Our customers are packers who run their own lines and have their own fitters repair the machines. They can't find people to lift cartons all day, so I want a collaborative palletizing robot arm on its own base, with gripper and infeed conveyor, about 500 a year. Cartons are 660 × 460 × 175 mm, 20 kg, and arrive on rollers 958 mm above the floor. The arm is rated at 30 kg at the tool face, gripper included. It fills a 1,200 × 1,000 mm pallet on each side, to 1.6 m high, at six cartons a minute. The tool face must be ISO 9409-1-80-6-M8, because some customers have grippers of their own.

People walk past, so no fence: ISO 10218, with contact forces to ISO/TS 15066. An emergency stop must hold the arm and keep the carton in the gripper. The halls are dry, 5 to 40 °C, full of cardboard dust, with concrete floors we may drill. There's a 230 V, 16 A socket and 7 bar air, 300 l/min at most. The base, without conveyor and pallets, gets 1.4 × 1.0 m. Everything together stays under 500 kg, because of goods lifts, and two people must be able to roll it to another line. A fitter should be able to change any joint on site with hand tools.

We have a machine shop, sheet metal, welding, a paint line and an assembly hall with an electrical bench. Outside we can get forgings, castings of every kind, springs, plastic and rubber mouldings, gears, extrusions, circuit boards, spun parts and surface treatment.

**Design reasoning**

**How far and how high the wrist must go**

The pallet's near edge stands 430 mm from the arm's vertical axis. The farthest carton centre is then 1,320 mm out. With the gripper 148 mm deep, the wrist works from 583 mm above the floor (bottom layer on a 150 mm pallet) to 2,008 mm (top layer, lifted 150 mm). I put the shoulder axis near the middle, at 1,186 mm.

The wrist reaches the last 150 mm, so upper arm and forearm must span √(1,169² + 822²) = 1,429 mm. Links of 900 and 750 mm give 1,650 mm, and 1,800 mm of reach in all.

| Choice | Taken | Alternative, and why it loses |
|---|---|---|
| Height | fixed cabinet, 1,650 mm of links | 1,350 mm of links reach only 675 mm up at that distance, not 822: they need a lifting column, one more axis to guard and repair |
| Grip | suction from above | side clamps need finger room between cartons on the pallet |
| Vacuum | ejectors on the gripper | a floor blower's wide hose cannot pass the 15 mm wrist bores |
| Upper arm | 140 × 5 tube, 606 mm | a casting with 6 mm walls weighs about 0.6 kg more over that length and needs a long core |
| Standing firm | floor anchors | ballast or a wider base: see below |

The upper arm sits beside the base and the forearm steps back 156 mm. The two tubes pass with 156 − 70 − 50 = 36 mm between them, and the tool ends only 58 mm beside the base axis.

**Six joints from three drives**

Each joint has a frameless motor, a strain wave gear, a crossed roller bearing, a spring-applied brake and two encoders round a hollow shaft. Continuous torque is motor × ratio × 0.8, for example 8.2 × 160 × 0.8 = 1,050 N m. The needs below are for a level tool, as palletizing keeps it.

| Axis | Needs, N m | Continuous | Gear peak |
|---|---|---|---|
| J1 | 500: arm 142 and rotor about 0.004 × 160² = 100 kg m², × 2.05 rad/s², for 95° in 1.8 s | 1,050 | 1,500 |
| J2 | 850: 30 × 9.81 × 1.8 = 530, links about 320 | 1,050 | 1,500 |
| J3 | 365: 30 × 9.81 × 0.9 = 265, links about 100 | 460 | 840 |
| J4 | 65: 30 × 9.81 × 0.15 = 44, wrist about 20 | 115 | 200 |
| J5 | 26: load swinging at 3 m/s² | 115 | 200 |
| J6 | 3: turning the carton | 115 | 200 |

J2's brake holds 10 × 160 = 1,600 N m, which is the structure's worst load until J2 gets its mechanical stop; that may load it more. The upper tube is bored to 4.25 mm of wall at its ends: 1,600 N m / 59,700 mm³ = 27 MPa, and about three times that at its pin holes, against a yield of 240. The 168 × 10 pedestal sees 9 MPa of 235. Both are sized for stiffness. The foot's seam is nearest its limit: its screws hold about 1,750 N m by friction, so it has to be proved at 1,600.

**Keeping a light station upright**

Cabinet, arm and load weigh about 350 kg. On castor feet 368 mm either side of the middle they resist 350 × 9.81 × 0.368 = 1,260 N m. That covers the static 850, but not the brake's 1,600.

- Ballast: 1,600 / (9.81 × 0.368) = 443 kg is needed, 93 kg more, which takes the cell to 543 kg.
- Wider base: the feet need 930 mm between them, so the chassis becomes about 1.02 m wide.

Both break the brief. Four hollow jacks are therefore wound down on site and clamped by M12 anchors through their middles. At 4.4 kN each, the pair on one side adds 4.4 × (0.58 + 0.61) = 5.2 kN m. The castors remain for moving.

**Holding a carton by its top**

Two extruded vacuum chambers carry 12 cups each. On this carton every lip lies at least 11 mm inside the edge. At 25 kPa and about 1,100 mm² a cup, 24 cups hold 660 N. Swinging 1.32 m out takes 2.7 m/s² along the path and 4.5 inward, 5.2 in all. With friction of 0.5 that asks 20 × (9.81 + 10.4) = 404 N, and the cups still hold at 11 m/s². The ejector valves are open without current, so an emergency stop keeps the vacuum on.

**What the main pieces are made of**

| Pieces | Material | Process, and what it asks |
|---|---|---|
| Shoulder, elbow and wrist housings | A356 | gravity die cast, 500 to 1,500 of each a year; 6 to 6.5 mm walls, seats milled |
| Foot, elbow bend | A356 | sand cast, with cores for the hollows; seats milled |
| Upper and forearm tubes | 6061-T6 | sawn, ends bored for bonded plugs |
| Tube flanges, tool flange | 6061-T6 | turned |
| Output flanges, retaining rings; clamp discs | C45; 42CrMo4 | turned; the output flanges' gear pilot and bearing seat ground in one setting |
| Gear cases; motor housings | 7075-T6; 6061-T6 | turned |
| Rotor shafts | 42CrMo4 | turned, journals ground |
| Joint caps | PC-ABS | moulded, 2 mm wall; 0.6 mm play and a foam gasket absorb casting error |
| Seam bands; light ring | EPDM; silicone | moulded |
| Gripper rails, cup carriers, conveyor rails | 6063-T6 | extruded, sawn; carriers and conveyor rails drilled |
| Adapter plate; cross and end plates | 6061-T6 | milled; laser cut |
| Chassis, deck, pedestal, conveyor stand | S235 | tube and plate, welded; arm face ground after welding |
| Hood, side frames, panels, belt guard | DC01 | laser cut, bent where folded |

Gears, motors, brakes, bearings, encoders, seals, controller, screen, castors, rollers, cups and ejectors are bought.

**Wires and air through the shafts**

An outside hose pack would snag on stacked cartons, so from foot to tool flange everything runs inside. The hollow shafts take a 48 V bus from board to board. Ten AWG18 wires a pole share 36 A at the base, 3.6 A each. Each air hose has both ends on one link, and a ball-bearing swivel takes the turning at each joint. A separate 48 V control rail feeds brakes and logic; the emergency stop first slows the arm with its motors, then opens both rails and the brakes close. J1's brake alone could stop the stretched arm and its rotor at about 1,600 / (142 + 100) × 1.8 = 12 m/s², and the cups hold only 11.

**Bringing cartons in**

Twelve 50 mm rollers sit at 126 mm pitch, so a 660 mm carton always lies on at least five. One has a 24 V motor and drives the others by belts, shut in behind a guard. A sensor stops the carton at the pick.

**Building it, and changing a joint**

1. Each drive is built on the bench as a cartridge and screwed into its housing.
2. Chassis and hood are welded and coated, then fitted out.
3. The arm goes up joint by joint, with wires and hose fed through each seam. Four dowels go in, then the radial screws, then the rubber band over them (the tool flange has none).
4. Gripper, side panels and conveyor follow.

For a repair, the fitter slides the band off, removes the screws, draws the dowels by their extraction threads and, with the caps off, unplugs wires and air hose. Skirts are reamed 0.05 mm over the dowels, so a spare module fits any flange of its size.

**Against the brief**

| Target | Verdict |
|---|---|
| 30 kg at the tool face | met with the tool kept level: J2, the tightest, needs 850 of 1,050 N m |
| 20 kg carton | grip met, 660 N for 404; payload to be weighed: the gripper takes about 10 kg of the 30, which leaves nothing to spare |
| Both pallets to 1.6 m | met for reach, 1,429 of 1,650 mm, but the bottom layer is to be checked again with J2's stop; paths round the stack to be tested |
| Six a minute | to be tested: moves to a layer at conveyor height take about 6 of 10 s, and other layers take longer; the arm also waits while anyone is near |
| Rollers at 958 mm | met |
| ISO tool face | met: screws, dowel, 50 mm pilot and 100 mm rim fit; the flange is 96 mm across, on which a gripper that centres on the rim would need an adapter, so its last 7 mm widen to the standard's 100 |
| 1.4 × 1.0 m | met: 1.25 × 0.83 m, over the capped cross beams |
| Under 500 kg | likely, not yet shown: about 450 kg (base 250, arm 70, gripper 10, conveyor 120) before scanners and J2's stop; to be weighed, and if it is over, the 62 kg deck must get thinner |
| 16 A socket | met: 3,300 W / 230 V = 14.3 A |
| 300 l/min of air | met: 2 × 115 = 230 |
| Arm and carton held at a stop | to be tested, with the motors' braking limited to less than the cups' 11 m/s²; a power cut at full speed has to be worked out first |
| No fence, contact forces | contact forces missed, 2.4 m/s against 0.35, so scanners are needed; then to be tested. ISO 10218 isn't shown: it needs a risk assessment and the performance level of each safety function |
| Dust, 5 to 40 °C | joints sealed, fans filtered; to be tested |
| Two people roll it; joint changed on site | to be tested, once there is a way to hold the arm beyond an opened seam |

Weak spots, of which I accept only the last:
- Contact force is estimated from motor current, which is coarse. The controller has a two-channel input for a scanner, and needs one: cartons swing at up to 2.05 × 0.9 × 1.32 = 2.4 m/s, yet the stretched arm strikes like (142 + 100) / 1.8² = 75 kg, and against a 40 kg chest that reaches the 280 N of ISO/TS 15066 at 280 / √(26 × 25,000) = 0.35 m/s. Safety scanners must stop the arm before anyone is within its reach; their fields have to be worked out. They and J2's stop are not in the model below yet, and both must be before its release.
- There are no hard stops. Swung far down, the upper arm can meet the hood, and only the controller prevents it. J2 needs a mechanical stop that catches the arm at full speed above the hood; its angle and strength have to be worked out, and the reach to the bottom layer checked again.
- The brakes of J1 and J2 can load their gears to 1,600 N m, above the 1,500 repeated peak. The gear's limit for rare stops must be confirmed before release; if it is lower, both joints need weaker brakes.
- J2 gives its rated torque only up to 96°/s, so heavy lifts run below the 120°/s top speed.

design.py (build123d, millimetres) builds the pieces and their assembly, and ends with product, the parts list, where each made piece names the folder of its shop programs. Its other words: bodies: what moves as one, the first standing still; joins: how the copies of a body hold; joints: a tree, each at 0 in the pose drawn; couples: gears, screws, belts and cables; order: each copy with the way it comes from, and how far; show: about six seconds of the product at work; yearly: how many are made in a year; spec: the ratings, loads, sizes and flows of such a product; drives: what moves each axis; tools: tool points with their payload; harnesses: wires and cables with their ends, holds and runs, cut to length. Part 1 of 5:

FILE: design.py
"""Collaborative palletizer: a six-axis 30 kg arm with a twin suction gripper, on its cabinet, with the infeed conveyor."""
import math
from collections import defaultdict, namedtuple
from contextlib import contextmanager
from functools import cache

from build123d import *


UP = (Align.CENTER, Align.CENTER, Align.MIN)
DOWN = (Align.CENTER, Align.CENTER, Align.MAX)
CUT = Mode.SUBTRACT
X, Y, Z = Vector(1, 0, 0), Vector(0, 1, 0), Vector(0, 0, 1)
Ring = namedtuple("Ring", "pcd count thread start", defaults=[0])  # a circle of screws

# ---------------------------------------------------------------- threads
PITCH = {2: 0.4, 2.5: 0.45, 3: 0.5, 4: 0.7, 5: 0.8, 6: 1, 8: 1.25, 10: 1.5, 12: 1.75}
TAP_DRILL = {2.5: 2.05, 3: 2.5, 4: 3.3, 5: 4.2, 6: 5, 8: 6.8, 10: 8.5, 12: 10.2}
CLEAR = {2.5: 2.9, 3: 3.4, 4: 4.5, 5: 5.5, 6: 6.6, 8: 9, 10: 11, 12: 13.5}
CAP_HEAD = {2: (3.8, 1.5), 2.5: (4.5, 2), 3: (5.5, 2.5), 4: (7, 3), 5: (8.5, 4), 6: (10, 5), 8: (13, 6), 10: (16, 8), 12: (18, 10)}  # ISO 4762: head, key
SUNK_HEAD = 2.24  # ISO 10642: head over thread
RUN_OUT = 2  # pitches of drilled hole under a thread
G14, G14_PITCH, G18, G18_PITCH = 13.16, 1.337, 9.73, 0.907  # ISO 228 G1/4 and G1/8
CLINCH = {4: (5.4, 7.9), 5: (6.4, 8.7)}  # self-clinching nut: hole, body

# ---------------------------------------------------------------- skeleton and pose
MOUNT_Z = 1000  # the arm's mounting face above the floor
SHOULDER_Z = 186  # J2 above the mounting face
UPPER_ARM, FOREARM = 900, 750
ELBOW_OFFSET = 156  # upper arm to forearm, along J3
SWING, UPPER_RISE, FORE_RISE = -85, 56, -29.5  # degrees: the arm's plane from +x, and the two links above level
ELBOW_RANGE = 160

# ---------------------------------------------------------------- the three joint sizes: shoulder, elbow, wrist
JOINT_SIZES = dict(
    gear=(50, 40, 25),  # strain wave frame size, which names the joint's pieces
    # casting: a barrel along z with the cap on top, and a branch along +x
    barrel_d=(204, 158, 102),
    mouth_d=(196, 156, 100),  # the barrel at its open end
    crown=(-18, 0, 0),  # where the barrel is widest
    branch_d=(198, 152, 96),
    barrel_seam=(134, 86, 66),  # from the crossing of the axes to each seam; the elbow is as long as its stock gear asks
    branch_seam=(114, 102, 84),
    blend=(13, 6, 15),
    top=(118, 106, 82),  # the cap's face
    dome=(30, 30, 24),
    rim=(55, 64, 50),  # the cap's slanted rim, on the barrel's axis
    rim_slant=(28, 17, 18),
    badge_d=(120, 80, 46),  # ring groove in the cap's face
    wall=(6.5, 6, 6),
    drive_in_branch=(True, False, False),
    # seam
    band=(18, 16, 12),
    band_seat=(193, 149, 93),
    bore=(171, 136, 83),  # pilot of the gear case and of the output flange
    seam_screws=((24, 6, 20), (20, 6, 16), (16, 4, 10)),  # radial: count, thread, length
    seam_dowel=((8, 20), (6, 16), (4, 10)),  # radial, between the screws: diameter, length
    web_hole=(36, 31, 18),  # for the grommet in a tube's flange
    # output stage
    rebate=(194, 152, 96),
    mount=(Ring(183, 18, 6), Ring(144, 24, 4), Ring(89.5, 16, 3)),
    mount_screw=(25, 16, 12),
    ring_screws=((6, 4, 12), (6, 3, 8), (4, 2.5, 6)),  # retaining ring to gear case: count, thread, length
    dowel=(5, 4, 3),
    z_bearing=(6, 7.5, 6),
    z_case=(10, 9, 7),  # where retaining ring and gear case meet
    land=(3, 3, 2.5),  # retaining ring under the screw heads
    case_flange=(10, 5.5, 4),
    roller=((110, 160, 20), (70, 100, 13), (45, 70, 10)),  # crossed roller bearing
    seal=((120, 140, 5), (80, 92, 6), (52, 62, 5)),
    web=(7, 5, 4),
    flange_rim=(9, 9, 5.5),
    dish=((88, 2), (63, 4), (39, 4)),  # pocket in the output hub: diameter, depth behind the seam
    disc=(5, 4, 3),  # clamp disc, from the bearing to the flexspline
    disc_reach=(6, 3, 2),  # its plug, into the bearing's bore
    relief=(1, 0.8, 0.6),  # air behind the flexspline's diaphragm
    # gear
    cup=((127, 52), (102, 51), (63.5, 28)),  # flexspline: diameter, length
    boss=((90, 7), (64, 5), (41, 4)),
    cup_ring=(Ring(70, 10, 12), Ring(50, 8, 10), Ring(31, 9, 6)),
    cup_screw=(35, 25, 16),
    cup_pilot=(46, 32, 21),  # the flexspline's H6 bore
    spline=((170, 22), (135, 17), (82, 10)),  # circular spline: diameter, width
    pilot=(138, 108, 68),
    spline_ring=(Ring(159, 16, 6, 11.25), Ring(120, 16, 6, 11.25), Ring(75.5, 16, 3, 11.25)),
    spline_screw=(40, 35, 20),
    cam_lip=(0, 0, 1),  # the wave generator's hub closes over a shaft end that is too narrow for the V-ring to run on
    # motor
    motor_d=(148, 109, 69),
    stator=((135, 102, 30), (96, 73, 25), (60, 42, 24)),  # outside, bore, stack
    winding=(6, 5, 4),
    rotor_bore=(60, 50, 30),
    ball=((45, 58, 7), (40, 52, 7), (25, 32, 4)),
    snap_ring=((43.8, 1.5, 2.3), (39, 1.5, 2.3), (24.3, 1.2, 1.5)),  # type SW, on the front bearing: groove, thickness, height
    shaft_seal_d=(55, 50, 32),
    lead_slot=(18, 15, 8),
    tube=((36, 32), (26, 22), (18, 15)),
    tube_ball=((35, 44, 5), (25, 32, 4), (17, 23, 4)),  # the wire tube's bearing in the encoder
    plate=(5, 4.5, 3.5),
    # brake, encoders and board
    brake=((100, 15), (84, 13), (54, 12)),
    brake_ring=(Ring(90, 3, 4), Ring(76, 3, 3), Ring(47, 3, 2.5)),
    brake_screw=(20, 18, 16),
    encoder_d=(64, 58, 38),
    post_thread=(3, 3, 2.5),
    board_d=(150, 116, 74),
    board_hole=(30, 25, 16),
    cooled=(True, False, False),  # a heat block under the bridge
    board_gap=(9, 8, 4),
    plug_r=((44, 36), (40, 34), (22, 22)),  # the two bus sockets
    motor_plug_r=(60, 46, 28.5),
    motor_plug_h=(30, 29, 17),
    pegged=(True, True, False),  # the motor socket is a Mega-Fit
    lead_r=(60, 48, 29),  # the encoder's and the brake's socket
    lead_x=((-4, 7), (-4, 7), (-4, 7)),
    bus_wires=((10, 10), (6, 2), (2, 2)),  # contacts to a pole: toward the other mouth, and through the shaft
    bundle=(9, 3.6, 3.6),
    hose=((8, 8), (8, 6), (6, 6)),  # air hose: toward the other mouth, and through the shaft
)
GAP = 0.5  # each side of a seam
SLIP, CAST_SLIP = 0.04, 0.1  # off a pilot's diameter: in a turned bore, and in a casting's milled one
PIN_PRESS = 0.03  # interference of a pin in its reamed hole
JOURNAL_PRESS, RING_PRESS, GROUND_SLIP = 0.01, 0.04, 0.01  # on a k5 journal; on both ends of the wire tube; off a ground pilot
SHIM, NIP = 0.5, 0.06  # under each ring of a crossed roller bearing, picked so that ring and shim are this much wider than their seat
SEAM_DOWELS, DOWEL_SINK = (0, 90, 180, 270), 0.3
DOWEL_PLAY = 0.05  # a skirt is reamed this much over its stock dowels, so that any module goes on any flange
FLAT_PLAY = 0.15  # off the rotor shaft's width across its drive flats
SNAP_ROOM, SNAP_UNDER, SNAP_ARC = 0.5, 0.3, 350  # from the snap ring to the input seal; its groove runs on under the bearing, for the thickest ring; degrees
CAM_CLEAR = 0.2  # over the rotor shaft's end, so that the wave generator seats on the shoulder
TRACK_T, TRACK_SCREW, PULLER_THREAD = 3.4, (2, 6), 2.5  # the motor's encoder ring and its two set screws; in the output's ring
MEGA_FIT_PEG = (2.3, 10.9)  # from the socket's middle
BOND = 0.06  # off a diameter that is bonded
LEAD = 0.5  # lead-in chamfer
EDGE_BREAK = 0.3  # on the cut edges of pieces too large to tumble
CAP_WALL, CAP_PLAY, CAP_LIP, GASKET = 2, 0.6, 12, 2  # play and gasket take up the 0.4 by which a gravity die casting strays
FOAM_FREE, RUBBER_FREE, RUBBER_SET = 3, 1, 0.8  # the cap's gasket is squeezed by 33 % and the carrier's by 20
GASKET_EDGES = (-0.3, 2.7)  # in from the barrel's skin
CAP_SCREWS = (90, 180, 270)
BAND_T = 2
BAND_GRIP = 1  # a band is moulded this much under its seat
SEAL_W, V_RING_W, SPRING_W, PILOT_H, PLATE_PILOT, MOTOR_FLANGE = 4, 4.5, 1, 2, 1.5, 4
BOARD_T, ENCODER_ROOM, SPACER, POST_STUD = 1.6, 5, 6, 10
O_RING, O_GROOVE, SPIGOT_GROOVE = 1.5, (2, 1.2), -3.4  # cord; width and depth, for 20 % squeeze; the groove's level on a spigot
BRACKET_T, BRACKET_TAB, BRACKET_W, BRACKET_HOLE = 2, 15, 10, 10.5
BUSH_H, BUSH_GRIP = 6, 0.6
SWIVEL_CASE, SWIVEL_SPINDLE, SWIVEL_ANGLE, PUSH_IN = 14, 18, 42, 4.5  # lengths under the side port; the way it looks; a push-in port over its hose
SWIVEL_LUG, SWIVEL_TIE = 5, 7.5  # under the side port
HOSE_BORE = {4: 2.5, 6: 4, 8: 5.5}
HUB_TEETH, HUB_WALL, HUB_TOOTH, HUB_PLAY = 12, 2.5, 1.5, 0.05  # the brake's splined hub
HEAT_X, HEAT_W, HEAT_SHELF, HEAT_PAD = (-65, -54, -33), 68, 4, 1.2  # heat block: back, front of the leg, tip of the shelf; the pad as squeezed
HEAT_NOTCH, HEAT_SCREWS, HEAT_SINK = (13, 30, 4), [(-59.5, -24), (-59.5, 24)], 7  # room for the motor socket's pins


class JointSize:
    """One column of JOINT_SIZES, with the levels that follow from it. A joint's z runs from its seam into the housing."""

    def __init__(self, column):
        vars(self).update({name: values[column] for name, values in JOINT_SIZES.items()})
        self.z_seat = self.z_case + self.case_flange  # the casting's shoulder
        self.z_shim = self.z_bearing - SHIM + NIP  # the two faces that the shims lie on
        self.z_disc = self.z_bearing + self.roller[2]
        self.z_cup = self.z_disc + self.disc
        self.z_plug = self.z_disc - self.disc_reach
        self.z_pilot = self.z_cup + self.boss[1]
        self.z_motor = self.z_cup + self.cup[1]
        self.z_spline = self.z_motor - self.spline[1]
        self.z_wall = self.z_motor + MOTOR_FLANGE
        self.z_front = self.z_wall - self.ball[2]  # the front rotor bearing
        self.z_snap = self.z_front - self.snap_ring[1]
        self.z_seal = self.z_snap - SNAP_ROOM
        self.z_hub = self.z_seal - SEAL_W
        self.z_nose = self.z_spline - 2
        self.z_cam = self.z_nose - self.cam_lip
        self.z_stack = self.z_wall + 1 + self.winding
        self.z_ball = self.z_stack + self.stator[2] + 1
        self.z_plate = self.z_ball + self.winding + PLATE_PILOT
        self.z_brake = self.z_plate + self.plate
        self.z_reader = self.z_brake + self.brake[1] + ENCODER_ROOM
        self.z_board = self.z_reader + BOARD_T + SPACER
        self.z_bracket = self.z_board + BOARD_T + SPACER
        self.z_port = self.z_bracket + BRACKET_HOLE + SWIVEL_LUG
        self.swivel_d, self.port_reach = self.hose[0] + 6, self.hose[0] + 10
        self.beside = (self.hose[1] + self.bundle) / 2 + 0.8  # the wires, off the hose on the axis
        self.z_tube = self.dish[1] + BUSH_H
        self.z_steady, self.z_tube_end = self.z_reader - 0.5, self.z_board - 0.7  # the wire tube's rear journal
        self.z_tail, self.z_track = self.z_brake + 0.5, self.z_reader - 1 - TRACK_T  # the brake hub lies between them
        self.z_groove = self.z_disc + 2
        self.posts = Ring((self.motor_d + self.stator[0]) / 2, 4, self.post_thread, 45)
        self.pin = Ring(self.mount.pcd, 1, self.dowel, 180 / self.mount.count)
        self.keepers = Ring(self.mount.pcd, *self.ring_screws[:2], 540 / self.mount.count)
        self.pegs = [(-self.motor_plug_r - MEGA_FIT_PEG[0], side * MEGA_FIT_PEG[1]) for side in (-1, 1)] * self.pegged
        self.mount_depth = self.mount_screw - self.land - self.case_flange + 2
        self.spline_depth = self.spline_screw - MOTOR_FLANGE - self.spline[1] + 2
        self.collar = self.z_seat + self.mount_depth + 5  # depth of the thick ring in the drive's mouth
        self.nose = self.ball[0] - 1  # both ends of the rotor shaft
        self.flats = self.nose - 1.6
        self.shaft_bore = self.tube[0] + 1.5


LARGE, MEDIUM, SMALL = [JointSize(column) for column in range(3)]

# ---------------------------------------------------------------- foot, links and tool flange
FOOT_D, FOOT_FLANGE, FOOT_H = 256, 15, SHOULDER_Z - LARGE.branch_seam
FOOT_BOLTS = Ring(228, 8, 12, 22.5)
FOOT_DOWELS = Ring(228, 2, 8)
FOOT_RIB, FOOT_ROOM = 20, 180
SOCKET_Z, SOCKET_FACE, SOCKET_BOSS, SOCKET_THREAD = 27, 130, 40, 20  # the base socket looks along -y
UPPER_D, UPPER_WALL, FORE_D, FORE_WALL = 140, 5, 100, 4
ROOT_H, END_COLLAR, LAP, TUBE_BOND = 46, 4, 45, 0.2
TUBE_BORING, PLUG_WALL = 1.5, 8  # bored out of each end of a tube, on the diameter; the plug that is bonded there
BEND_TAPER = (-36, -12)  # the bend's wall thickens to the plug's between these, before its shoulder
UPPER_LIP = 8  # the upper tube flares out to the elbow
END_WEB = 4
TUBE_PINS, TUBE_PIN = 4, (6, 8)  # pressed to the floor of the plug's holes; the adhesive fills their play in the tube
PIN_HOLE = TUBE_PIN[1] + 0.1  # from the tube's skin
BEND_AXIS, BEND_END = ELBOW_OFFSET - MEDIUM.barrel_seam, 190
BEND_ROWS = [((76, 13), (-76, 13)), ((76, 15), (-75, 34)), ((76.5, 17), (-68, 59)), ((76.5, 18), (-45, 95)), ((77.5, 19), (-15, 117)), ((82.5, 19.5), (31, 130)),
             ((96, 19.5), (75, 131)), ((119, 20), (120, 126)), ((157, 20), (161, 121.5)), ((BEND_END, 20), (BEND_END, 120))]  # inner and outer point of each round section
UPPER_TUBE = UPPER_ARM - LARGE.barrel_seam - ROOT_H - MEDIUM.branch_seam - END_COLLAR - UPPER_LIP
FORE_TUBE = FOREARM - BEND_END - SMALL.branch_seam - END_COLLAR
TOOL_D, TOOL_H = 96, 44
TOOL_BOLTS, TOOL_DOWEL, TOOL_PILOT = Ring(80, 6, 8), Ring(80, 1, 8, 30), 50  # ISO 9409-1-80-6-M8
TOOL_RIM, TOOL_RIM_H = 100, 7  # the same standard's outer diameter, h8; it ends short of the tool socket's hexagon
TOOL_ROOM, TOOL_FLOOR, TOOL_LEDGE, TOOL_GROMMET = 60, 34, 17.5, 12
LIGHT_Z, LIGHT_W, LIGHT_T, LIGHTS = 15.5, 4, 2, 8
TOOL_BOARD_D, TOOL_BOARD_HOLE, TOOL_BOARD_RING = 76, 16, Ring(68, 2, 2.5)
TOOL_PLUG_R = 27
TOOL_SEAM_L = 12  # its radial screws and dowels
TOOL_SOCKET_Z, TOOL_SOCKET_ANGLE, TOOL_SOCKET_THREAD = 28.5, 90, (10, 0.75)

# ---------------------------------------------------------------- gripper: z = 0 is the tool face, x runs along the rails
ADAPTER = (170, 204, 12)
ADAPTER_SCREW_X = 70
RAIL_L, RAIL_W, RAIL_H, RAIL_Y = 650, 60, 30, 72  # 30 x 60 profile, slot 8
SLOT = [(4.1, 0), (4.1, 2.2), (8.2, 2.2), (8.2, 4.7), (4, 9)]  # half width, depth
SLOT_Y = RAIL_Y + RAIL_H / 2
CROSS_PLATE, CROSS_X = (40, 204, 8), 255
CARRIER_L, CARRIER_W, CARRIER_H, CARRIER_X = 212, 126, 48, 203
CARRIER_ROOF, CARRIER_FLOOR, CARRIER_SIDE = 7, 8, 10.5
CARRIER_THREADS = (7.2, 11)  # depth in the sides and in the ends
CARRIER_TOP = -ADAPTER[2] - RAIL_H
END_PLATE_T, END_SCREWS, END_PORTS = 6, (114, 36), (-43, -20, 20, 43)
CUP_PITCH, CUP_ROW, CUP_H = 52, 44, 58
GRIPPER_H = CARRIER_H + CUP_H - CARRIER_TOP
CUPS = [((k - 1.75 + 0.5 * (row == 0)) * CUP_PITCH, row * CUP_ROW) for row in (-1, 0, 1) for k in range(4)]
ANGLE_W, ANGLE_LEG, ANGLE_H, ANGLE_T, ANGLE_X, ANGLE_SLOTS = 50, 39, 46, 4, 71, 22
EJECTOR, EJECTOR_X, EJECTOR_PORT = (84, 72, 36), -13, (-22, 12)  # between the rails
EJECTOR_SPIGOT, EJECTOR_SEAL, EJECTOR_SCREWS, EJECTOR_SINK = 13, (16, 2), [(-24, 0), (24, 0)], 8
FITTING_L = 20

# ---------------------------------------------------------------- cabinet and chassis
CAB_REAR, CAB_KINK, CAB_FRONT, CAB_W = -235, 224, 740, 540
DECK_Z, DECK_T, DECK_CORNER = 180, 15, 2
CAB_Z = DECK_Z + DECK_T
SLOPE, HOOD_R, HOOD_T, FRAME_T, PANEL_T = 18, 50, 2, 3, 2
EDGING, FRAME_W, FRAME_SILL = 46, 90, 45
LATCHES = [(14, 926), (-165, 836), (-165, 313), (-97, 226), (578, 226), (668, 313), (668, 685)]
AIR_RECESS, AIR_AT = (140, 256, 70), (5, 517)
AIR_WINDOW, AIR_WINDOW_AT = (30, 36), (53, 26)  # spare hose entry in the recess's rear wall: up, and out from its floor
SWITCH_RECESS, SWITCH_AT = (96, 96, 30), (504, 592)
VENT_AT, VENT_HOLE, VENT_RINGS = (503, 419), 9, [(0, 1, 0), (29, 8, 22.5), (58, 16, 11.25), (87, 22, 0)]  # radius, holes, the first one's angle
END_PANEL_W, END_PANEL_Z, FRONT_PANEL_H, REAR_PANEL_H, PANEL_LAP = 460, 238, 520, 690, 22
HANDLE = (26, 112)
SCREEN, SCREEN_AT, SCREEN_CUT, SCREEN_SCREWS = (164, 280), 266, (130, 240), (146, 260)  # measured down the slope from the kink
BUTTON_AT, BUTTON_Y, BUTTON_HOLE = 432, (-188, -118, -42, 34, 110), 22.5
BEACON_AT = (180, 205)
ARM_CABLE_Y = -162
ARM_HOLE_Y, ARM_HOLE, ARM_GROMMET = -172, 50, 42  # the cable follows its plug for 23 mm, and the plug passes the hole
BEAM, BEAM_WALL, CROSS_BEAM_L, BEAM_X = 90, 5, 824, (-460, 695)
PEDESTAL_D, PEDESTAL_WALL, TOP_PLATE_D, TOP_PLATE_T = 168, 10, 280, 24.5  # the plate is ground flat after welding
CASTOR_H, CASTOR_PAD, CASTOR_Y = 82, (80, 8), 368
CASTOR_SCREWS = 58
SENSOR_BOX, SENSOR_DEPTH, SENSOR_X, SENSOR_Z = 140, 50, 280, 78
FORK_PLATE, FORK_X = (400, 130, 5), -140
CONTROLLER, CONTROLLER_X = (400, 300, 250), 400
PEDESTAL_HOLE = 50  # in the deck, for the arm's air hose
ANCHOR_LUG, ANCHOR_OUT, ANCHOR_HOLE = (160, 70, 15), 35, 13
REAR_ANCHOR_Y, FRONT_ANCHOR_X = 290, 535  # along the rear cross beam, and along the side beams
JACK_THREAD, JACK_PAD, JACK_H = (24, 1.5), (60, 8), 100
HOSE_BUSH = (16, 8)  # in the top plate: diameter, height
GLAND_THREAD, GLAND_H = (16, 1.5), 20
GLANDS = {"mains": ((628, -90), 8.5), "air": ((-120, -100), 8), "arm air": ((-130, 0), 8), "sensor 1": ((160, -30), 4.7), "sensor 2": ((160, 30), 4.7),
          "sensor 3": ((160, 80), 4.7), "conveyor": ((160, 125), 6.2)}  # place and bore
PORT_H = 8
PORTS = {  # on the controller's top: plug, place, and the socket's diameter or sides
    "arm": ("M23 9", (-160, -100), (26,)), "sensor 1": ("M8 3", (-170, -30), (10,)), "sensor 2": ("M8 3", (-170, 30), (10,)), "screen": ("M12 8", (-20, 80), (14,)),
    "panel": ("pluggable 3.81 16", (80, -20), (64, 12)), "fan 1": ("JST XH 2", (30, -130), (9, 7)), "fan 2": ("JST XH 2", (30, 130), (9, 7)),
    "mains": ("ferrule", (130, -90), (24, 12)), "earth": ("ferrule", (175, 0), (10, 12)), "sensor 3": ("M8 3", (-170, 80), (10,)), "conveyor": ("M12 5", (-165, 125), (14,)),
    "guard": ("M12 8", (-90, 125), (14,)),  # two-channel input for a scanner or an outside stop
}
SWITCH_BLOCK, TIE_MOUNT = (48, 48, 30), (20, 5)
CONTROLLER_SCREWS = (360, 324)
CLEAT, CLEAT_L, CLEAT_SCREWS = (40, 4), 440, 380
CLEAT_X = (CAB_REAR + HOOD_T, CAB_FRONT - HOOD_T)
FAN, FAN_SCREWS, FAN_FILTER = (120, 25), 105, 6
PLENUM = (194, 194, 30)  # lets a fan draw through all the vent's holes
HANGERS, HANGER, HANGER_DROP = [(-165, 760), (668, 620)], (8, 13), 14  # headed studs that carry a side panel in keyholes: shank, head
CAP_T = 3  # plates that close a tube's end

# ---------------------------------------------------------------- conveyor
CONV_X, CONV_Y, CONV_L, CONV_W, CONV_TOP = -1300, -146, 1560, 660, 976
LEG, LEG_WALL, LEG_Z, LEG_INSET, LEG_PAD = 80, 3, CASTOR_H + CASTOR_PAD[1], 20, 120
GIRDER_H, GIRDER_W, GIRDER_WEB, GIRDER_FLANGE = 86, LEG, 6, 5  # the rails' I section
LEG_CAP_T, LEG_CAP_HOLES = 8, [(-24, 24), (24, 24)]
STRETCHER, STRETCHER_Z = (40, 120), 518
ROLLERS, ROLLER_PITCH, ROLLER_D, ROLLER_Z = 12, 126, 50, CONV_TOP - GIRDER_H / 2
LEG_DX, LEG_DY = CONV_L / 2 - LEG_INSET - LEG / 2, CONV_W / 2 - LEG / 2
ROLLER_SPAN = 2 * LEG_DY - GIRDER_WEB
LEG_L = CONV_TOP - GIRDER_H - LEG_CAP_T - LEG_Z
ROLLER_X = [(k - (ROLLERS - 1) / 2) * ROLLER_PITCH for k in range(ROLLERS)]
ROLLER_GAPS, ROLLER_HEAD, MOTOR_ROLLER = (5, 14), (43, 42, 18), 11  # to the near and the far rail; the pulley's diameter, its length and that of its grooves; the roller with a motor in it
BELT, BELT_LANES = (4.7, 2), (13, 6)  # 2 PJ: width, thickness; from the pulley's end
GUARD_L, GUARD_H, GUARD_T, GUARD_DEPTH, GUARD_FOOT, GUARD_GAP = 1480, 74, 1.5, 35, 20, 2  # closes the far rail over the belts; the gap round each roller
GUARD_SCREWS = [(k * ROLLER_PITCH, 23) for k in (-5, -2, 2, 5)]  # along the rail, and off its web
ROLLER_LEAD, ROLLER_LEAD_HOLE = 8, 10  # the motor roller's cable, off the web
EYE_PLATE, EYE_AT = (130, 40), (-670, 60)  # the carton sensor looks up between the last two rollers
DOCK_PLATE, DOCK_PAD, DOCK_SCREWS = (160, 200, 5), (40, 180, 8), 140
DOCK_SPAN = BEAM_X[0] - CONV_X - LEG_DX
CARTON, CARTON_X, CARTON_LIFT, CARTON_SWING = (RAIL_L + 10, 460, 175), -990, 150, 95  # one carton as long as the gripper, so that all 24 cups seal on it


# ================================================================ features that many pieces share
def polar(radius, angle, z=0):
    return Vector(radius * math.cos(math.radians(angle)), radius * math.sin(math.radians(angle)), z)


def frame(origin, z_dir, x_dir=None):
    return Plane(origin=origin, x_dir=x_dir, z_dir=z_dir).location


def spots(ring, z=0, way=1):
    """The places of a ring's screws on level z; their heads look along way."""
    return [frame(polar(ring.pcd / 2, ring.start + 360 * k / ring.count, z), Z * way, X) for k in range(ring.count)]


def radial(d, z, angles):
    """Places on a diameter that look outward."""
    return [frame(polar(d / 2, angle, z), polar(1, angle), Z) for angle in angles]


def spread(count):
    return [360 * (k + 0.5) / count for k in range(count)]


def corners(length, width):
    return [(i * length / 2, j * width / 2) for i in (-1, 1) for j in (-1, 1)]


def outline(points, plane=Plane.XY):
    """A sketch through (u, v) corners; a third number chamfers that corner, or rounds it if negative."""
    with BuildSketch() as sketch:
        with BuildLine():
            Polyline([p[:2] for p in points], close=True)
        make_face()
        for u, v, size in (p for p in points if len(p) == 3):
            corner = sketch.vertices().sort_by_distance((u, v, 0))[0]
            chamfer(corner, size) if size > 0 else fillet(corner, -size)
    return plane * sketch.sketch


def section(*points):
    """The half section of a round piece, through (diameter, z) corners."""
    return outline([(p[0] / 2, *p[1:]) for p in points], Plane.XZ)


def annulus(inner, outer, low, high, edge=0):
    broken = (edge,) if edge else ()
    return section((inner, low, *broken), (outer, low, *broken), (outer, high, *broken), (inner, high, *broken))


def drilled(places, d, depth):
    with Locations(*places):
        Cylinder(d / 2, depth, align=DOWN, mode=CUT)


def tapped(places, thread, depth):
    """Blind threads, with the tap drill's run-out under them."""
    drilled(places, thread, depth)
    drilled(places, TAP_DRILL[thread], depth + RUN_OUT * PITCH[thread])


def countersunk(places, thread, depth):
    head = SUNK_HEAD * thread
    drilled(places, CLEAR[thread], depth)
    with Locations(*[place * Pos(0, 0, 0.5) for place in places]):
        Cone(0.5, head / 2 + 0.5, head / 2, align=DOWN, mode=CUT)


def seam_spots(s, d):
    return radial(d, -(s.band + GAP) / 2, spread(s.seam_screws[0]))


def dowel_spots(s, d):
    return radial(d, -(s.band + GAP) / 2, SEAM_DOWELS)


# ================================================================ joint housings and caps
def drive_frame(s):
    """The joint that a housing drives; its x looks toward the housing's other mouth."""
    return frame(X * s.branch_seam, -X, -Z) if s.drive_in_branch else frame(-Z * s.barrel_seam, Z, X)


def socket_frame(s):
    """The seam at a housing's other mouth, which goes over a flange."""
    return frame(-Z * s.barrel_seam, -Z, X) if s.drive_in_branch else frame(X * s.branch_seam, X, Z)


def rim_plane(s, lift=0):
    return Plane(origin=(0, 0, s.rim), x_dir=Y, z_dir=Z.rotate(Axis.Y, -s.rim_slant)).offset(lift)


def barrel_radius(s, z):
    """The barrel is crowned by one arc."""
    sag = (s.barrel_d - s.mouth_d) / 2
    arc = ((s.barrel_seam + s.crown) ** 2 + sag ** 2) / (2 * sag)
    return s.barrel_d / 2 - arc + math.sqrt(arc ** 2 - (z - s.crown) ** 2)


@cache
def barrel(s, inset=0):
    low, top = GAP - s.barrel_seam - inset, s.top - inset
    with BuildPart() as body:
        with BuildSketch(Plane.XZ.rotated((0, 0, 180))) as half:
            with BuildLine():
                side = ThreePointArc(*[(barrel_radius(s, z) - inset, z) for z in (low, 0, top)])
                Polyline(side @ 1, (0, top), (0, low), side @ 0)
            make_face()
            fillet(half.vertices().sort_by_distance(side @ 1)[0], s.dome - inset)
        revolve(axis=Axis.Z)
    return body.part


@cache
def housing_skin(s):
    """Barrel and branch, blended, up to the cap's rim."""
    with BuildPart() as skin:
        add(barrel(s))
        with BuildSketch(Plane(origin=(0, 0, 0), x_dir=-Z, z_dir=X)):
            Circle(s.branch_d / 2)
        extrude(amount=s.branch_seam - GAP)
        fillet(skin.edges().filter_by(GeomType.BSPLINE), s.blend)
        split(bisect_by=rim_plane(s), keep=Keep.BOTTOM)
    return skin.part


def socket_collar(s, outer):
    """The thick ring that a socket is bored in."""
    return section((s.bore - 8, -GAP), (outer, -GAP), (outer, -s.band - 14), (s.bore - 8, -s.band - 4))


@cache
def housing_room(s, stock=0):
    """The hollow of a housing; stock is what the drive's bore keeps for machining."""
    drive_d, socket_d = (s.branch_d, s.mouth_d) if s.drive_in_branch else (s.mouth_d, s.branch_d)
    with BuildPart() as room:
        add(barrel(s, s.wall))
        with BuildSketch(Plane(origin=(0, 0, 0), x_dir=-Z, z_dir=X)):
            Circle(s.branch_d / 2 - s.wall)
        extrude(amount=s.branch_seam + s.wall)
        inner = s.bore - 2 * stock
        for place, ring in ((drive_frame(s), section((inner, GAP), (drive_d - 2, GAP), (drive_d - 2, s.collar + 4), (inner, s.collar))),
                            (socket_frame(s), socket_collar(s, socket_d - 2))):
            revolve(place * ring, place.z_axis, mode=CUT)
    return room.part


def cut_socket(s, place):
    """Bore, band seat, and radial screw and reamed dowel holes of a skirt that goes over a flange."""
    revolve(place * section((0, 0), (s.bore + 4 * LEAD, 0), (s.bore, -GAP - LEAD), (s.bore, -s.band), (0, -s.band)), place.z_axis, mode=CUT)
    revolve(place * annulus(s.band_seat, s.band_seat + 12, -s.band, 0), place.z_axis, mode=CUT)
    countersunk([place * spot for spot in seam_spots(s, s.band_seat)], s.seam_screws[1], (s.band_seat - s.bore) / 2 + 1)
    drilled([place * spot for spot in dowel_spots(s, s.band_seat)], s.seam_dowel[0] + DOWEL_PLAY, (s.band_seat - s.bore) / 2 + 1)


def cap_screw_spots(s, inset=0):
    places = []
    for angle in CAP_SCREWS:
        slant = math.radians(s.rim_slant)
        z = s.rim + math.tan(slant) * polar(s.barrel_d / 2, angle).X + (CAP_LIP + GASKET) / 2 / math.cos(slant)
        places += radial(2 * (barrel_radius(s, z) - inset), z, [angle])
    return places


@cache
def make_housing(s):
    drive = drive_frame(s)
    with BuildPart() as housing:
        add(barrel(s, CAP_WALL + CAP_PLAY))  # the lip that the cap goes over
        split(bisect_by=rim_plane(s, CAP_LIP), keep=Keep.BOTTOM)
        split(bisect_by=rim_plane(s, -3), keep=Keep.TOP)
        add(housing_skin(s))
        add(housing_room(s, 1), mode=CUT)
        seat = section((0, 0), (s.rebate + 4 * LEAD, 0), (s.rebate, GAP + LEAD), (s.rebate, s.z_seat), (s.bore, s.z_seat, LEAD), (s.bore, s.collar + 4), (0, s.collar + 4))
        revolve(drive * seat, drive.z_axis, mode=CUT)
        tapped([drive * spot for spot in spots(s.mount, s.z_seat, -1)], s.mount.thread, s.mount_depth)
        drilled([drive * spot for spot in spots(s.pin, s.z_seat, -1)], s.dowel + 0.1, 2 * s.dowel)
        cut_socket(s, socket_frame(s))
        drilled(cap_screw_spots(s, 1), 3, s.wall + 0.5)
    return housing.part


def badge_groove(s):
    width = s.badge_d / 14
    return section((s.badge_d - 2 * width, s.top + 0.4), (s.badge_d - width / 2, s.top - 0.5), (s.badge_d + width / 2, s.top - 0.5), (s.badge_d + 2 * width, s.top + 0.4))


def make_cap(s):
    with BuildPart() as cap:
        add(barrel(s))
        add(barrel(s, CAP_WALL), mode=CUT)
        split(bisect_by=rim_plane(s, GASKET), keep=Keep.TOP)
        revolve(badge_groove(s), Axis.Z, mode=CUT)
        countersunk(cap_screw_spots(s), 3, CAP_WALL + 1)
    return cap.part


def gasket_line(s, inset, count=72):
    """Where the barrel, less inset, meets the rim's plane."""
    plane = rim_plane(s, GASKET / 2)
    edge = plane.to_local_coords((barrel(s, inset) & Face.make_rect(400, 400, plane)).faces()[0]).outer_wire()
    return [tuple(edge @ (k / count))[:2] for k in range(count)]


def make_cap_gasket(s):
    outer, inner = (gasket_line(s, inset) for inset in GASKET_EDGES)
    with BuildPart() as gasket:
        with BuildSketch():
            for points, mode in ((outer, Mode.ADD), (inner, CUT)):
                with BuildLine():
                    Spline(points, periodic=True)
                make_face(mode=mode)
        extrude(amount=FOAM_FREE)
    return gasket.part


def make_seam_band(s):
    """Hides the seam's screws; its stretch and the shoulders on its two sides keep it on."""
    inner, outer = s.band_seat - BAND_GRIP, s.band_seat - BAND_GRIP + 2 * BAND_T
    with BuildPart() as band:
        revolve(section((inner, -s.band), (outer, -s.band, LEAD), (outer, 0, LEAD), (inner, 0)), Axis.Z)
    return band.part


# ================================================================ foot and links
@cache
def foot_skin():
    """The foot as cast, without its hollow: flange, neck, seven ribs and the socket's boss."""
    neck, shoulder = LARGE.branch_d, FOOT_H - LARGE.band
    with BuildPart() as skin:
        revolve(section((0, 0), (FOOT_D, 0), (FOOT_D - 1, FOOT_FLANGE + 2, -3), (neck + 3, FOOT_FLANGE + 2, -3), (neck, FOOT_H - GAP), (0, FOOT_H - GAP)), Axis.Z)
        with BuildPart(mode=Mode.PRIVATE) as rib:
            for z, reach, width in ((FOOT_FLANGE - 2, FOOT_D / 2 - 3, FOOT_RIB + 3), (shoulder - 1, neck / 2 + 4, FOOT_RIB - 3)):
                with BuildSketch(Plane.XY.offset(z)):
                    with Locations((reach, 0)):
                        RectangleRounded(reach - FOOT_ROOM / 2, width, 3, align=(Align.MAX, Align.CENTER))
            loft(ruled=True)
        with PolarLocations(0, FOOT_BOLTS.count - 1, -45, 315):
            add(rib.part)
        with BuildSketch(Plane.XZ.offset(FOOT_ROOM / 2)) as boss:
            Trapezoid(SOCKET_BOSS + 3, SOCKET_Z + SOCKET_BOSS / 2, 88, align=(Align.CENTER, Align.MIN))
            fillet(boss.vertices().group_by(Axis.Y)[-1], 16)
        extrude(amount=SOCKET_FACE + 2 - FOOT_ROOM / 2)
    return skin.part


def foot_room(low=0, high=FOOT_H):
    ledge = FOOT_H - LARGE.band - 4
    return section((0, low), (FOOT_ROOM + 4, low), (FOOT_ROOM, ledge - 10), (LARGE.bore - 8, ledge), (LARGE.bore - 10, high), (0, high))


def make_foot():
    with BuildPart() as foot:
        add(foot_skin())
        revolve(foot_room(), Axis.Z, mode=CUT)
        cut_socket(LARGE, Pos(0, 0, FOOT_H))
        split(bisect_by=Plane.XZ.offset(SOCKET_FACE), keep=Keep.BOTTOM)
        drilled([frame((0, -SOCKET_FACE - 1, SOCKET_Z), -Y)], SOCKET_THREAD, 13.5)  # M20 x 1.5 for the base socket
        drilled([frame((0, -SOCKET_FACE, SOCKET_Z), -Y)], SOCKET_THREAD - 1.5, 42)
        drilled(spots(FOOT_BOLTS, FOOT_FLANGE + 4), 20, 4)  # spot faces
        drilled(spots(FOOT_BOLTS, FOOT_FLANGE), CLEAR[FOOT_BOLTS.thread], FOOT_FLANGE)
        drilled(spots(FOOT_DOWELS, 0, -1), FOOT_DOWELS.thread + 0.1, 11)
    return foot.part


def o_groove(s, z):
    revolve(annulus(s.bore - 2 * O_GROOVE[1], s.bore, z, z + O_GROOVE[0]), Axis.Z, mode=CUT)


def spigot_holes(s):
    """The O-ring's groove, and the radial threads and dowel holes of a flange that a skirt goes over."""
    o_groove(s, SPIGOT_GROOVE)
    drilled(seam_spots(s, s.bore), s.seam_screws[1], s.flange_rim + 1)
    d, depth = s.seam_dowel[0], s.flange_rim + 2
    drilled(dowel_spots(s, s.bore), d - PIN_PRESS, depth)
    with Locations(*dowel_spots(s, s.bore - 2 * depth)):  # the drill's point
        Cone(0.1, d / 2 - 0.1, 0.3 * d, align=DOWN, mode=CUT)


def tube_seat(d, wall):
    return d - 2 * wall + TUBE_BORING


def pin_spots(d, z):
    return radial(d, z, spread(TUBE_PINS))


def make_arm_root():
    """The upper arm's flared lower end; z = 0 is its seam with the shoulder housing."""
    s, plug = LARGE, tube_seat(UPPER_D, UPPER_WALL) - TUBE_BOND
    with BuildPart() as root:
        revolve(section((s.bore - 2 * s.flange_rim, -s.band), (s.bore - CAST_SLIP, -s.band, LEAD), (s.bore - CAST_SLIP, 0), (s.mouth_d, 0), (s.mouth_d, 20, -6),
                        (UPPER_D + 22, 24, -14), (UPPER_D + 3, ROOT_H), (plug, ROOT_H), (plug, ROOT_H + LAP, 1), (plug - 2 * PLUG_WALL, ROOT_H + LAP),
                        (plug - 2 * PLUG_WALL, 10 + END_WEB), (s.web_hole, 10 + END_WEB), (s.web_hole, 10), (s.bore - 2 * s.flange_rim, 10, 4)), Axis.Z)
        spigot_holes(s)
        drilled(pin_spots(UPPER_D, ROOT_H + LAP / 2), TUBE_PIN[0] - PIN_PRESS, PIN_HOLE)
    return root.part


def make_tube_end(s, tube_d, wall, lip=0):
    """The flange at a tube's far end, which the next housing's branch goes over."""
    plug, inner, collar, shoulder = tube_seat(tube_d, wall) - TUBE_BOND, s.bore - 2 * s.flange_rim, tube_d + 2 * lip, END_COLLAR + lip
    flare = [(collar, END_COLLAR, LEAD), (tube_d, END_COLLAR, 1 - lip)] if lip else []
    with BuildPart() as end:
        revolve(section((inner, -s.band), (s.bore - CAST_SLIP, -s.band, LEAD), (s.bore - CAST_SLIP, 0), (collar, 0, LEAD), *flare, (tube_d, shoulder), (plug, shoulder),
                        (plug, shoulder + LAP, 1), (plug - 2 * PLUG_WALL, shoulder + LAP), (plug - 2 * PLUG_WALL, END_WEB), (s.web_hole, END_WEB), (s.web_hole, 0), (inner, 0)), Axis.Z)
        spigot_holes(s)
        drilled(pin_spots(tube_d, shoulder + LAP / 2), TUBE_PIN[0] - PIN_PRESS, PIN_HOLE)
    return end.part


def make_link_tube(d, wall, length):
    """Its plugs are bonded in a jig that holds their two axes parallel."""
    seat, bore, depth = tube_seat(d, wall), d - 2 * wall, LAP + 1
    with BuildPart() as tube:
        revolve(section((seat, 0, LEAD), (d, 0), (d, length), (seat, length, LEAD), (seat, length - depth), (bore, length - depth), (bore, depth), (seat, depth)), Axis.Z)
        for z in (LAP / 2, length - LAP / 2):
            drilled(pin_spots(d, z), CLEAR[TUBE_PIN[0]], wall + 1)
    return tube.part


BEND_TUBE = frame((BEND_END, 0, -BEND_AXIS), X, Z)  # where the forearm tube starts on the bend
BEND_PLUG = tube_seat(FORE_D, FORE_WALL) - TUBE_BOND
BEND_BORE = round(BEND_PLUG - 2 * PLUG_WALL)


@cache
def bend_body(inset=0):
    """The elbow's reducing bend, lofted through round sections that fan out from its inner corner."""
    with BuildPart() as body:
        for (xi, zi), (xo, zo) in BEND_ROWS:
            inner, outer = Vector(xi, 0, -zi), Vector(xo, 0, -zo)
            with BuildSketch(Plane(origin=(inner + outer) / 2, x_dir=inner - outer, z_dir=Y.cross(inner - outer))):
                Circle((inner - outer).length / 2 - inset)
        loft()
    return body.part


@cache
def bend_room():
    s = MEDIUM
    with BuildPart() as room:
        add(bend_body(s.wall))
        split(bisect_by=Plane.XY.offset(-s.band - 4), keep=Keep.BOTTOM)
        Cylinder(s.bore / 2 - 4, s.band + 6, align=DOWN)
        start, end = BEND_TAPER
        revolve(BEND_TUBE * section((FORE_D, start), (FORE_D, 1), (0, 1), (0, end), (BEND_BORE - 1, end)), BEND_TUBE.z_axis, mode=CUT)
        with Locations(BEND_TUBE * Pos(0, 0, start)):
            Cylinder(BEND_BORE / 2, LAP + 1 - start, align=UP)
    return room.part


def make_elbow_bend():
    """In the frame of J3, with the forearm along +x."""
    s, plug = MEDIUM, BEND_PLUG
    with BuildPart() as bend:
        add(bend_body())
        revolve(section((0, -GAP), (s.band_seat + 1, -GAP), (s.band_seat + 1, -s.band + 1), (0, -s.band + 1)), Axis.Z)
        revolve(BEND_TUBE * section((0, -2), (plug, -2), (plug, LAP, 1), (0, LAP)), BEND_TUBE.z_axis)
        add(bend_room(), mode=CUT)
        cut_socket(s, Location())
        drilled([BEND_TUBE * spot for spot in pin_spots(FORE_D, LAP / 2)], TUBE_PIN[0] - PIN_PRESS, PIN_HOLE)
    return bend.part


TOOL_SCREWS = seam_spots(SMALL, TOOL_D)[::2]  # the last seam bears the least bending


def make_tool_flange():
    s, groove = SMALL, TOOL_D - 2 * LIGHT_T
    with BuildPart() as flange:
        revolve(section((s.bore, -GAP, LEAD), (TOOL_D, -GAP, LEAD), (TOOL_D, -LIGHT_Z + LIGHT_W / 2), (groove, -LIGHT_Z + LIGHT_W / 2), (groove, -LIGHT_Z - LIGHT_W / 2),
                        (TOOL_D, -LIGHT_Z - LIGHT_W / 2), (TOOL_D, TOOL_RIM_H - TOOL_H), (TOOL_RIM, TOOL_RIM_H - TOOL_H, LEAD), (TOOL_RIM, -TOOL_H, 1), (TOOL_PILOT, -TOOL_H, LEAD), (TOOL_PILOT, -TOOL_FLOOR - END_WEB), (0, -TOOL_FLOOR - END_WEB), (0, -TOOL_FLOOR),
                        (TOOL_ROOM, -TOOL_FLOOR), (TOOL_ROOM, -TOOL_LEDGE), (TOOL_BOARD_D + 2, -TOOL_LEDGE), (TOOL_BOARD_D + 2, -s.band), (s.bore, -s.band)), Axis.Z)
        countersunk(TOOL_SCREWS, s.seam_screws[1], 8)
        drilled(dowel_spots(s, TOOL_D), s.seam_dowel[0] + DOWEL_PLAY, 8)
        drilled(radial(TOOL_D, -LIGHT_Z, spread(LIGHTS)), 3, 11)  # a window for each lamp
        drilled(radial(TOOL_D, -TOOL_SOCKET_Z, [TOOL_SOCKET_ANGLE]), TOOL_SOCKET_THREAD[0], 20)
        drilled([Pos(0, 0, -TOOL_FLOOR)], TOOL_GROMMET, END_WEB)
        tapped(spots(TOOL_BOLTS, -TOOL_H, -1), TOOL_BOLTS.thread, 15)
        drilled(spots(TOOL_DOWEL, -TOOL_H, -1), TOOL_DOWEL.thread, 10)  # H7
        drilled(spots(TOOL_DOWEL, -TOOL_H, -1), TOOL_DOWEL.thread - 0.2, 11)
        tapped(spots(TOOL_BOARD_RING, -TOOL_LEDGE), TOOL_BOARD_RING.thread, 6)
    return flange.part


def make_light_ring():
    with BuildPart() as ring:
        revolve(annulus(TOOL_D - 2 * LIGHT_T, TOOL_D, -LIGHT_W / 2, LIGHT_W / 2), Axis.Z)
    return ring.part


# ================================================================ drive cartridge, in its joint's frame
def make_output_flange(s, stock=0):
    """stock is what the bearing's seat and the flexspline's pilot keep; they are ground in one setting."""
    inner, seat, (dish_d, dish_z) = s.bore - 2 * s.flange_rim, s.roller[0] + 2 * stock, s.dish
    pilot, bore, hub = s.cup_pilot - GROUND_SLIP + 2 * stock, s.tube_ball[0], s.z_plug
    with BuildPart() as flange:
        revolve(section((inner, -s.band), (s.bore - CAST_SLIP, -s.band, LEAD), (s.bore - CAST_SLIP, 0, LEAD), (s.seal[0], 0), (s.seal[0], s.z_shim, LEAD), (seat, s.z_shim),
                        (seat, hub, LEAD + stock), (pilot, hub), (pilot, s.z_pilot, 0.3 + stock), (bore, s.z_pilot, 0.2), (bore, dish_z, 0.3), (dish_d, dish_z, 1), (dish_d, -s.web), (inner, -s.web)), Axis.Z)
        spigot_holes(s)
        drilled(spots(s.cup_ring, s.z_plug), s.cup_ring.thread, s.z_plug - dish_z)
    return flange.part


def head_pocket(thread):
    return CAP_HEAD[thread][0] + 1

def make_retaining_ring(s):
    """Centred on the bearing. It keeps its whole thickness out past the screws, whose heads lie in pockets."""
    land, rim, outer, seat = s.z_case - s.land, s.mount.pcd + s.mount.thread, s.rebate - CAST_SLIP, s.roller[1] + SLIP
    with BuildPart() as ring:
        revolve(section((s.seal[1], GAP, 0.3), (rim, GAP, 0.3), (rim, land), (outer, land), (outer, s.z_case, 0.3), (seat, s.z_case, 0.2), (seat, s.z_shim), (s.seal[1], s.z_shim)), Axis.Z)
        for screws in (s.mount, s.keepers):
            drilled(spots(screws, s.z_case), CLEAR[screws.thread], s.land)
            drilled(spots(screws, land), head_pocket(screws.thread), land)
    return ring.part


def make_gear_case(s):
    body, floor, lip = s.bore - CAST_SLIP, s.z_disc, s.z_cup - 1
    with BuildPart() as case:
        revolve(section((s.roller[1], s.z_case, LEAD), (s.rebate - 0.5, s.z_case), (s.rebate - 0.5, s.z_seat, 0.3), (body, s.z_seat), (body, s.z_spline, LEAD),
                        (s.pilot, s.z_spline, 0.3), (s.pilot, lip), (s.seal[1], lip), (s.seal[1], floor), (s.roller[1], floor)), Axis.Z)
        o_groove(s, s.z_groove)
        drilled(spots(s.mount, s.z_seat), CLEAR[s.mount.thread], s.case_flange)
        drilled(spots(s.keepers, s.z_seat), s.keepers.thread, s.case_flange)
        drilled(spots(s.pin, s.z_seat), s.dowel - PIN_PRESS, s.case_flange)
        tapped(spots(s.spline_ring, s.z_spline), s.spline_ring.thread, s.spline_depth)
    return case.part


def make_clamp_disc(s):
    """A thick plug in the bearing's bore, with a short lip on the inner ring; only its raised boss touches the flexspline."""
    bore, plug, lip = s.cup_pilot + SLIP, s.roller[0] - CAST_SLIP, s.z_cup - s.relief
    with BuildPart() as disc:
        revolve(section((bore, s.z_plug, LEAD), (plug, s.z_plug, 0.3), (plug, s.z_disc, -0.5), (s.seal[0], s.z_disc), (s.seal[0], lip, 0.3), (s.boss[0], lip), (s.boss[0], s.z_cup, -0.3), (bore, s.z_cup, 0.3)), Axis.Z)
        drilled(spots(s.cup_ring, s.z_cup), CLEAR[s.cup_ring.thread], s.z_cup - s.z_plug)
    return disc.part


def wire_tube_ends(s):
    """Diameter and length of the end that is pressed into the output flange, and of the journal in the encoder."""
    return (s.tube_ball[0] + RING_PRESS, s.z_pilot - s.z_tube), (s.tube_ball[0], s.z_tube_end - s.z_steady)


def make_wire_tube(s):
    """Keeps wires and hose off the rotor; its ends are rounded in the tumbler, and they and the bore are coated with PTFE."""
    (outer, bore), ((front, _), (rear, _)) = s.tube, wire_tube_ends(s)
    with BuildPart() as tube:
        revolve(section((bore, s.z_tube), (front, s.z_tube, 0.3), (front, s.z_pilot), (outer, s.z_pilot), (outer, s.z_steady), (rear, s.z_steady), (rear, s.z_tube_end, 0.3), (bore, s.z_tube_end)), Axis.Z)
    return tube.part


def make_motor_housing(s):
    hub, seat = s.ball[1] + 6, s.stator[0] + BOND
    with BuildPart() as housing:
        revolve(section((s.shaft_seal_d, s.z_hub, 0.3), (hub, s.z_hub), (hub, s.z_motor - PILOT_H), (s.pilot - SLIP, s.z_motor - PILOT_H, 0.3), (s.pilot - SLIP, s.z_motor),
                        (s.spline[0], s.z_motor), (s.spline[0], s.z_wall, LEAD), (s.motor_d, s.z_wall), (s.motor_d, s.z_plate), (seat, s.z_plate, 0.3), (seat, s.z_stack),
                        (s.stator[0] - 3, s.z_stack), (s.stator[0] - 3, s.z_wall), (s.ball[1] + BOND, s.z_wall, 0.3), (s.ball[1] + BOND, s.z_front), (s.shaft_seal_d - 2, s.z_front),
                        (s.shaft_seal_d - 2, s.z_seal), (s.shaft_seal_d, s.z_seal)), Axis.Z)
        drilled(spots(s.spline_ring, s.z_wall), CLEAR[s.spline_ring.thread], MOTOR_FLANGE)
        tapped(spots(s.posts, s.z_plate), s.post_thread, POST_STUD - 2)
        with Locations((-s.posts.pcd / 2, 0, s.z_plate)):  # way out for the motor's leads
            Box(16, s.lead_slot, s.z_plate - s.z_ball + 3, align=DOWN, mode=CUT)
    return housing.part


def make_rotor_shaft(s, stock=0):
    """stock is what the two journals keep for grinding."""
    shoulder = s.ball[0] + 2.5
    d, bore, seat, low, high, tail = s.ball[0] + JOURNAL_PRESS + 2 * stock, s.shaft_bore, s.rotor_bore - BOND, s.z_nose, s.z_reader - 1, s.z_tail
    with BuildPart() as shaft:
        revolve(section((bore, low), (s.nose, low, LEAD), (s.nose, s.z_hub - 1), (d, s.z_hub - 1, 0.3 + stock), (d, s.z_wall), (shoulder, s.z_wall), (shoulder, s.z_stack - 3),
                        (s.rotor_bore + 4, s.z_stack - 3), (s.rotor_bore + 4, s.z_stack), (seat, s.z_stack), (seat, s.z_ball - 1, LEAD), (shoulder, s.z_ball - 1), (shoulder, s.z_ball),
                        (d, s.z_ball), (d, tail, 0.3 + stock), (s.nose, tail), (s.nose, high, LEAD), (bore, high)), Axis.Z)
        revolve(annulus(s.snap_ring[0], shoulder, s.z_snap, s.z_front + SNAP_UNDER), Axis.Z, mode=CUT)  # groove for a Seeger SW snap ring
        for start, end in ((low, s.z_hub - 1), (tail, high)):  # drive flats for the wave generator and the brake hub
            with Locations(*[(0, side * (s.flats / 2 + 2), start) for side in (-1, 1)]):
                Box(d, 4, end - start, align=UP, mode=CUT)
    return shaft.part


def make_rear_plate(s):
    seat, hub, pilot, floor = s.ball[1] + GROUND_SLIP, s.ball[1] + 7, s.stator[0] + BOND - SLIP, s.z_ball + s.ball[2] + SPRING_W
    with BuildPart() as plate:
        revolve(section((seat, s.z_ball, 0.3), (hub, s.z_ball), (hub, s.z_plate - PLATE_PILOT), (pilot, s.z_plate - PLATE_PILOT, 0.3), (pilot, s.z_plate),
                        (s.motor_d, s.z_plate), (s.motor_d, s.z_brake), (s.ball[0] + 2, s.z_brake), (s.ball[0] + 2, floor), (seat, floor)), Axis.Z)
        drilled(spots(s.posts, s.z_brake), s.post_thread + 0.2, s.plate + PLATE_PILOT)
        drilled(spots(s.brake_ring, s.z_brake), s.brake_ring.thread, s.plate + PLATE_PILOT)
        if s.cooled:
            drilled(on_top(HEAT_SCREWS, s.z_brake), 4, s.plate + PLATE_PILOT)
    return plate.part


HEAT_H = LARGE.z_board - HEAT_PAD - LARGE.z_brake


def heat_section(stock=0):
    """stock is what sole and top keep for facing."""
    return [(HEAT_X[k], z) for k, z in ((0, -stock), (1, -stock), (1, HEAT_H - HEAT_SHELF), (2, HEAT_H - HEAT_SHELF), (2, HEAT_H + stock), (0, HEAT_H + stock))]


def heat_notch(z):
    with BuildSketch(Plane.XY.offset(z)) as notch:
        with Locations((HEAT_X[0], 0)):
            RectangleRounded(2 * HEAT_NOTCH[0], HEAT_NOTCH[1], 5)
    return notch.sketch


def make_heat_block():
    """Stands on the rear plate and reaches under the bridge's six transistors."""
    with BuildPart() as block:
        extrude(outline(heat_section(), Plane.XZ), HEAT_W / 2, both=True)
        extrude(heat_notch(HEAT_H), -HEAT_NOTCH[2], mode=CUT)
        drilled(on_top(HEAT_SCREWS, HEAT_H), CLEAR[4], HEAT_H)
        drilled(on_top(HEAT_SCREWS, HEAT_H), head_pocket(4), HEAT_SINK)
    return block.part


def make_thermal_pad():
    """Laid 2 thick over the block's whole top, it cures as the board has squeezed it."""
    with BuildPart() as pad:
        with Locations((HEAT_X[0], 0)):
            Box(HEAT_X[2] - HEAT_X[0], HEAT_W, HEAT_PAD, align=(Align.MIN, Align.CENTER, Align.MIN))
        extrude(heat_notch(0), HEAT_PAD, mode=CUT)
        drilled(on_top(HEAT_SCREWS, HEAT_PAD), head_pocket(4), HEAT_PAD)
    return pad.part


def bracket_tab_y(s):
    return -s.swivel_d / 2 - 1


def bracket_plan(s, reach):
    """The cable bracket seen from above: a bar between two posts, and a tongue that ends at y = reach."""
    post = polar(s.posts.pcd / 2, -45)
    with BuildSketch() as plan:
        with Locations((0, post.Y)):
            SlotCenterToCenter(2 * post.X, BRACKET_W - 2)
            Rectangle(BRACKET_W, reach - post.Y, align=(Align.CENTER, Align.MIN))
            with GridLocations(2 * post.X, 0, 2, 1):
                Circle(CLEAR[s.post_thread] / 2, mode=CUT)
    return plan.sketch


def make_cable_bracket(s):
    t, y = BRACKET_T, bracket_tab_y(s)
    with BuildPart() as bracket:
        extrude(bracket_plan(s, y - 3 * t), t)
        tab = outline([(y - 4 * t, 0), (y, 0, -2 * t), (y, BRACKET_TAB), (y - t, BRACKET_TAB), (y - t, t, -t), (y - 4 * t, t)], Plane.YZ)
        extrude(tab, BRACKET_W / 2, both=True)
        drilled([frame((0, y, BRACKET_HOLE), Y)], CLEAR[3], t)
    return bracket.part


def make_board(d, hole, ring, pegs=()):
    with BuildPart() as board:
        revolve(annulus(hole, d, 0, BOARD_T), Axis.Z)
        drilled(spots(ring, BOARD_T), ring.thread + 0.2, BOARD_T)
        for at in pegs:
            drilled([Pos(*at, BOARD_T)], 3, BOARD_T)
    return board.part


def make_drive_board(s):
    return make_board(s.board_d, s.board_hole, s.posts, s.pegs)


def make_tool_board():
    return make_board(TOOL_BOARD_D, TOOL_BOARD_HOLE, TOOL_BOARD_RING)


# ================================================================ gripper
def on_top(points, z):
    return [Pos(x, y, z) for x, y in points]


ADAPTER_HOLES = corners(2 * ADAPTER_SCREW_X, 2 * SLOT_Y)
CROSS_HOLES = [(0, -SLOT_Y), (0, SLOT_Y)]
ADAPTER_SINK, ADAPTER_PILOT, ADAPTER_BORE = 5, 4, 14
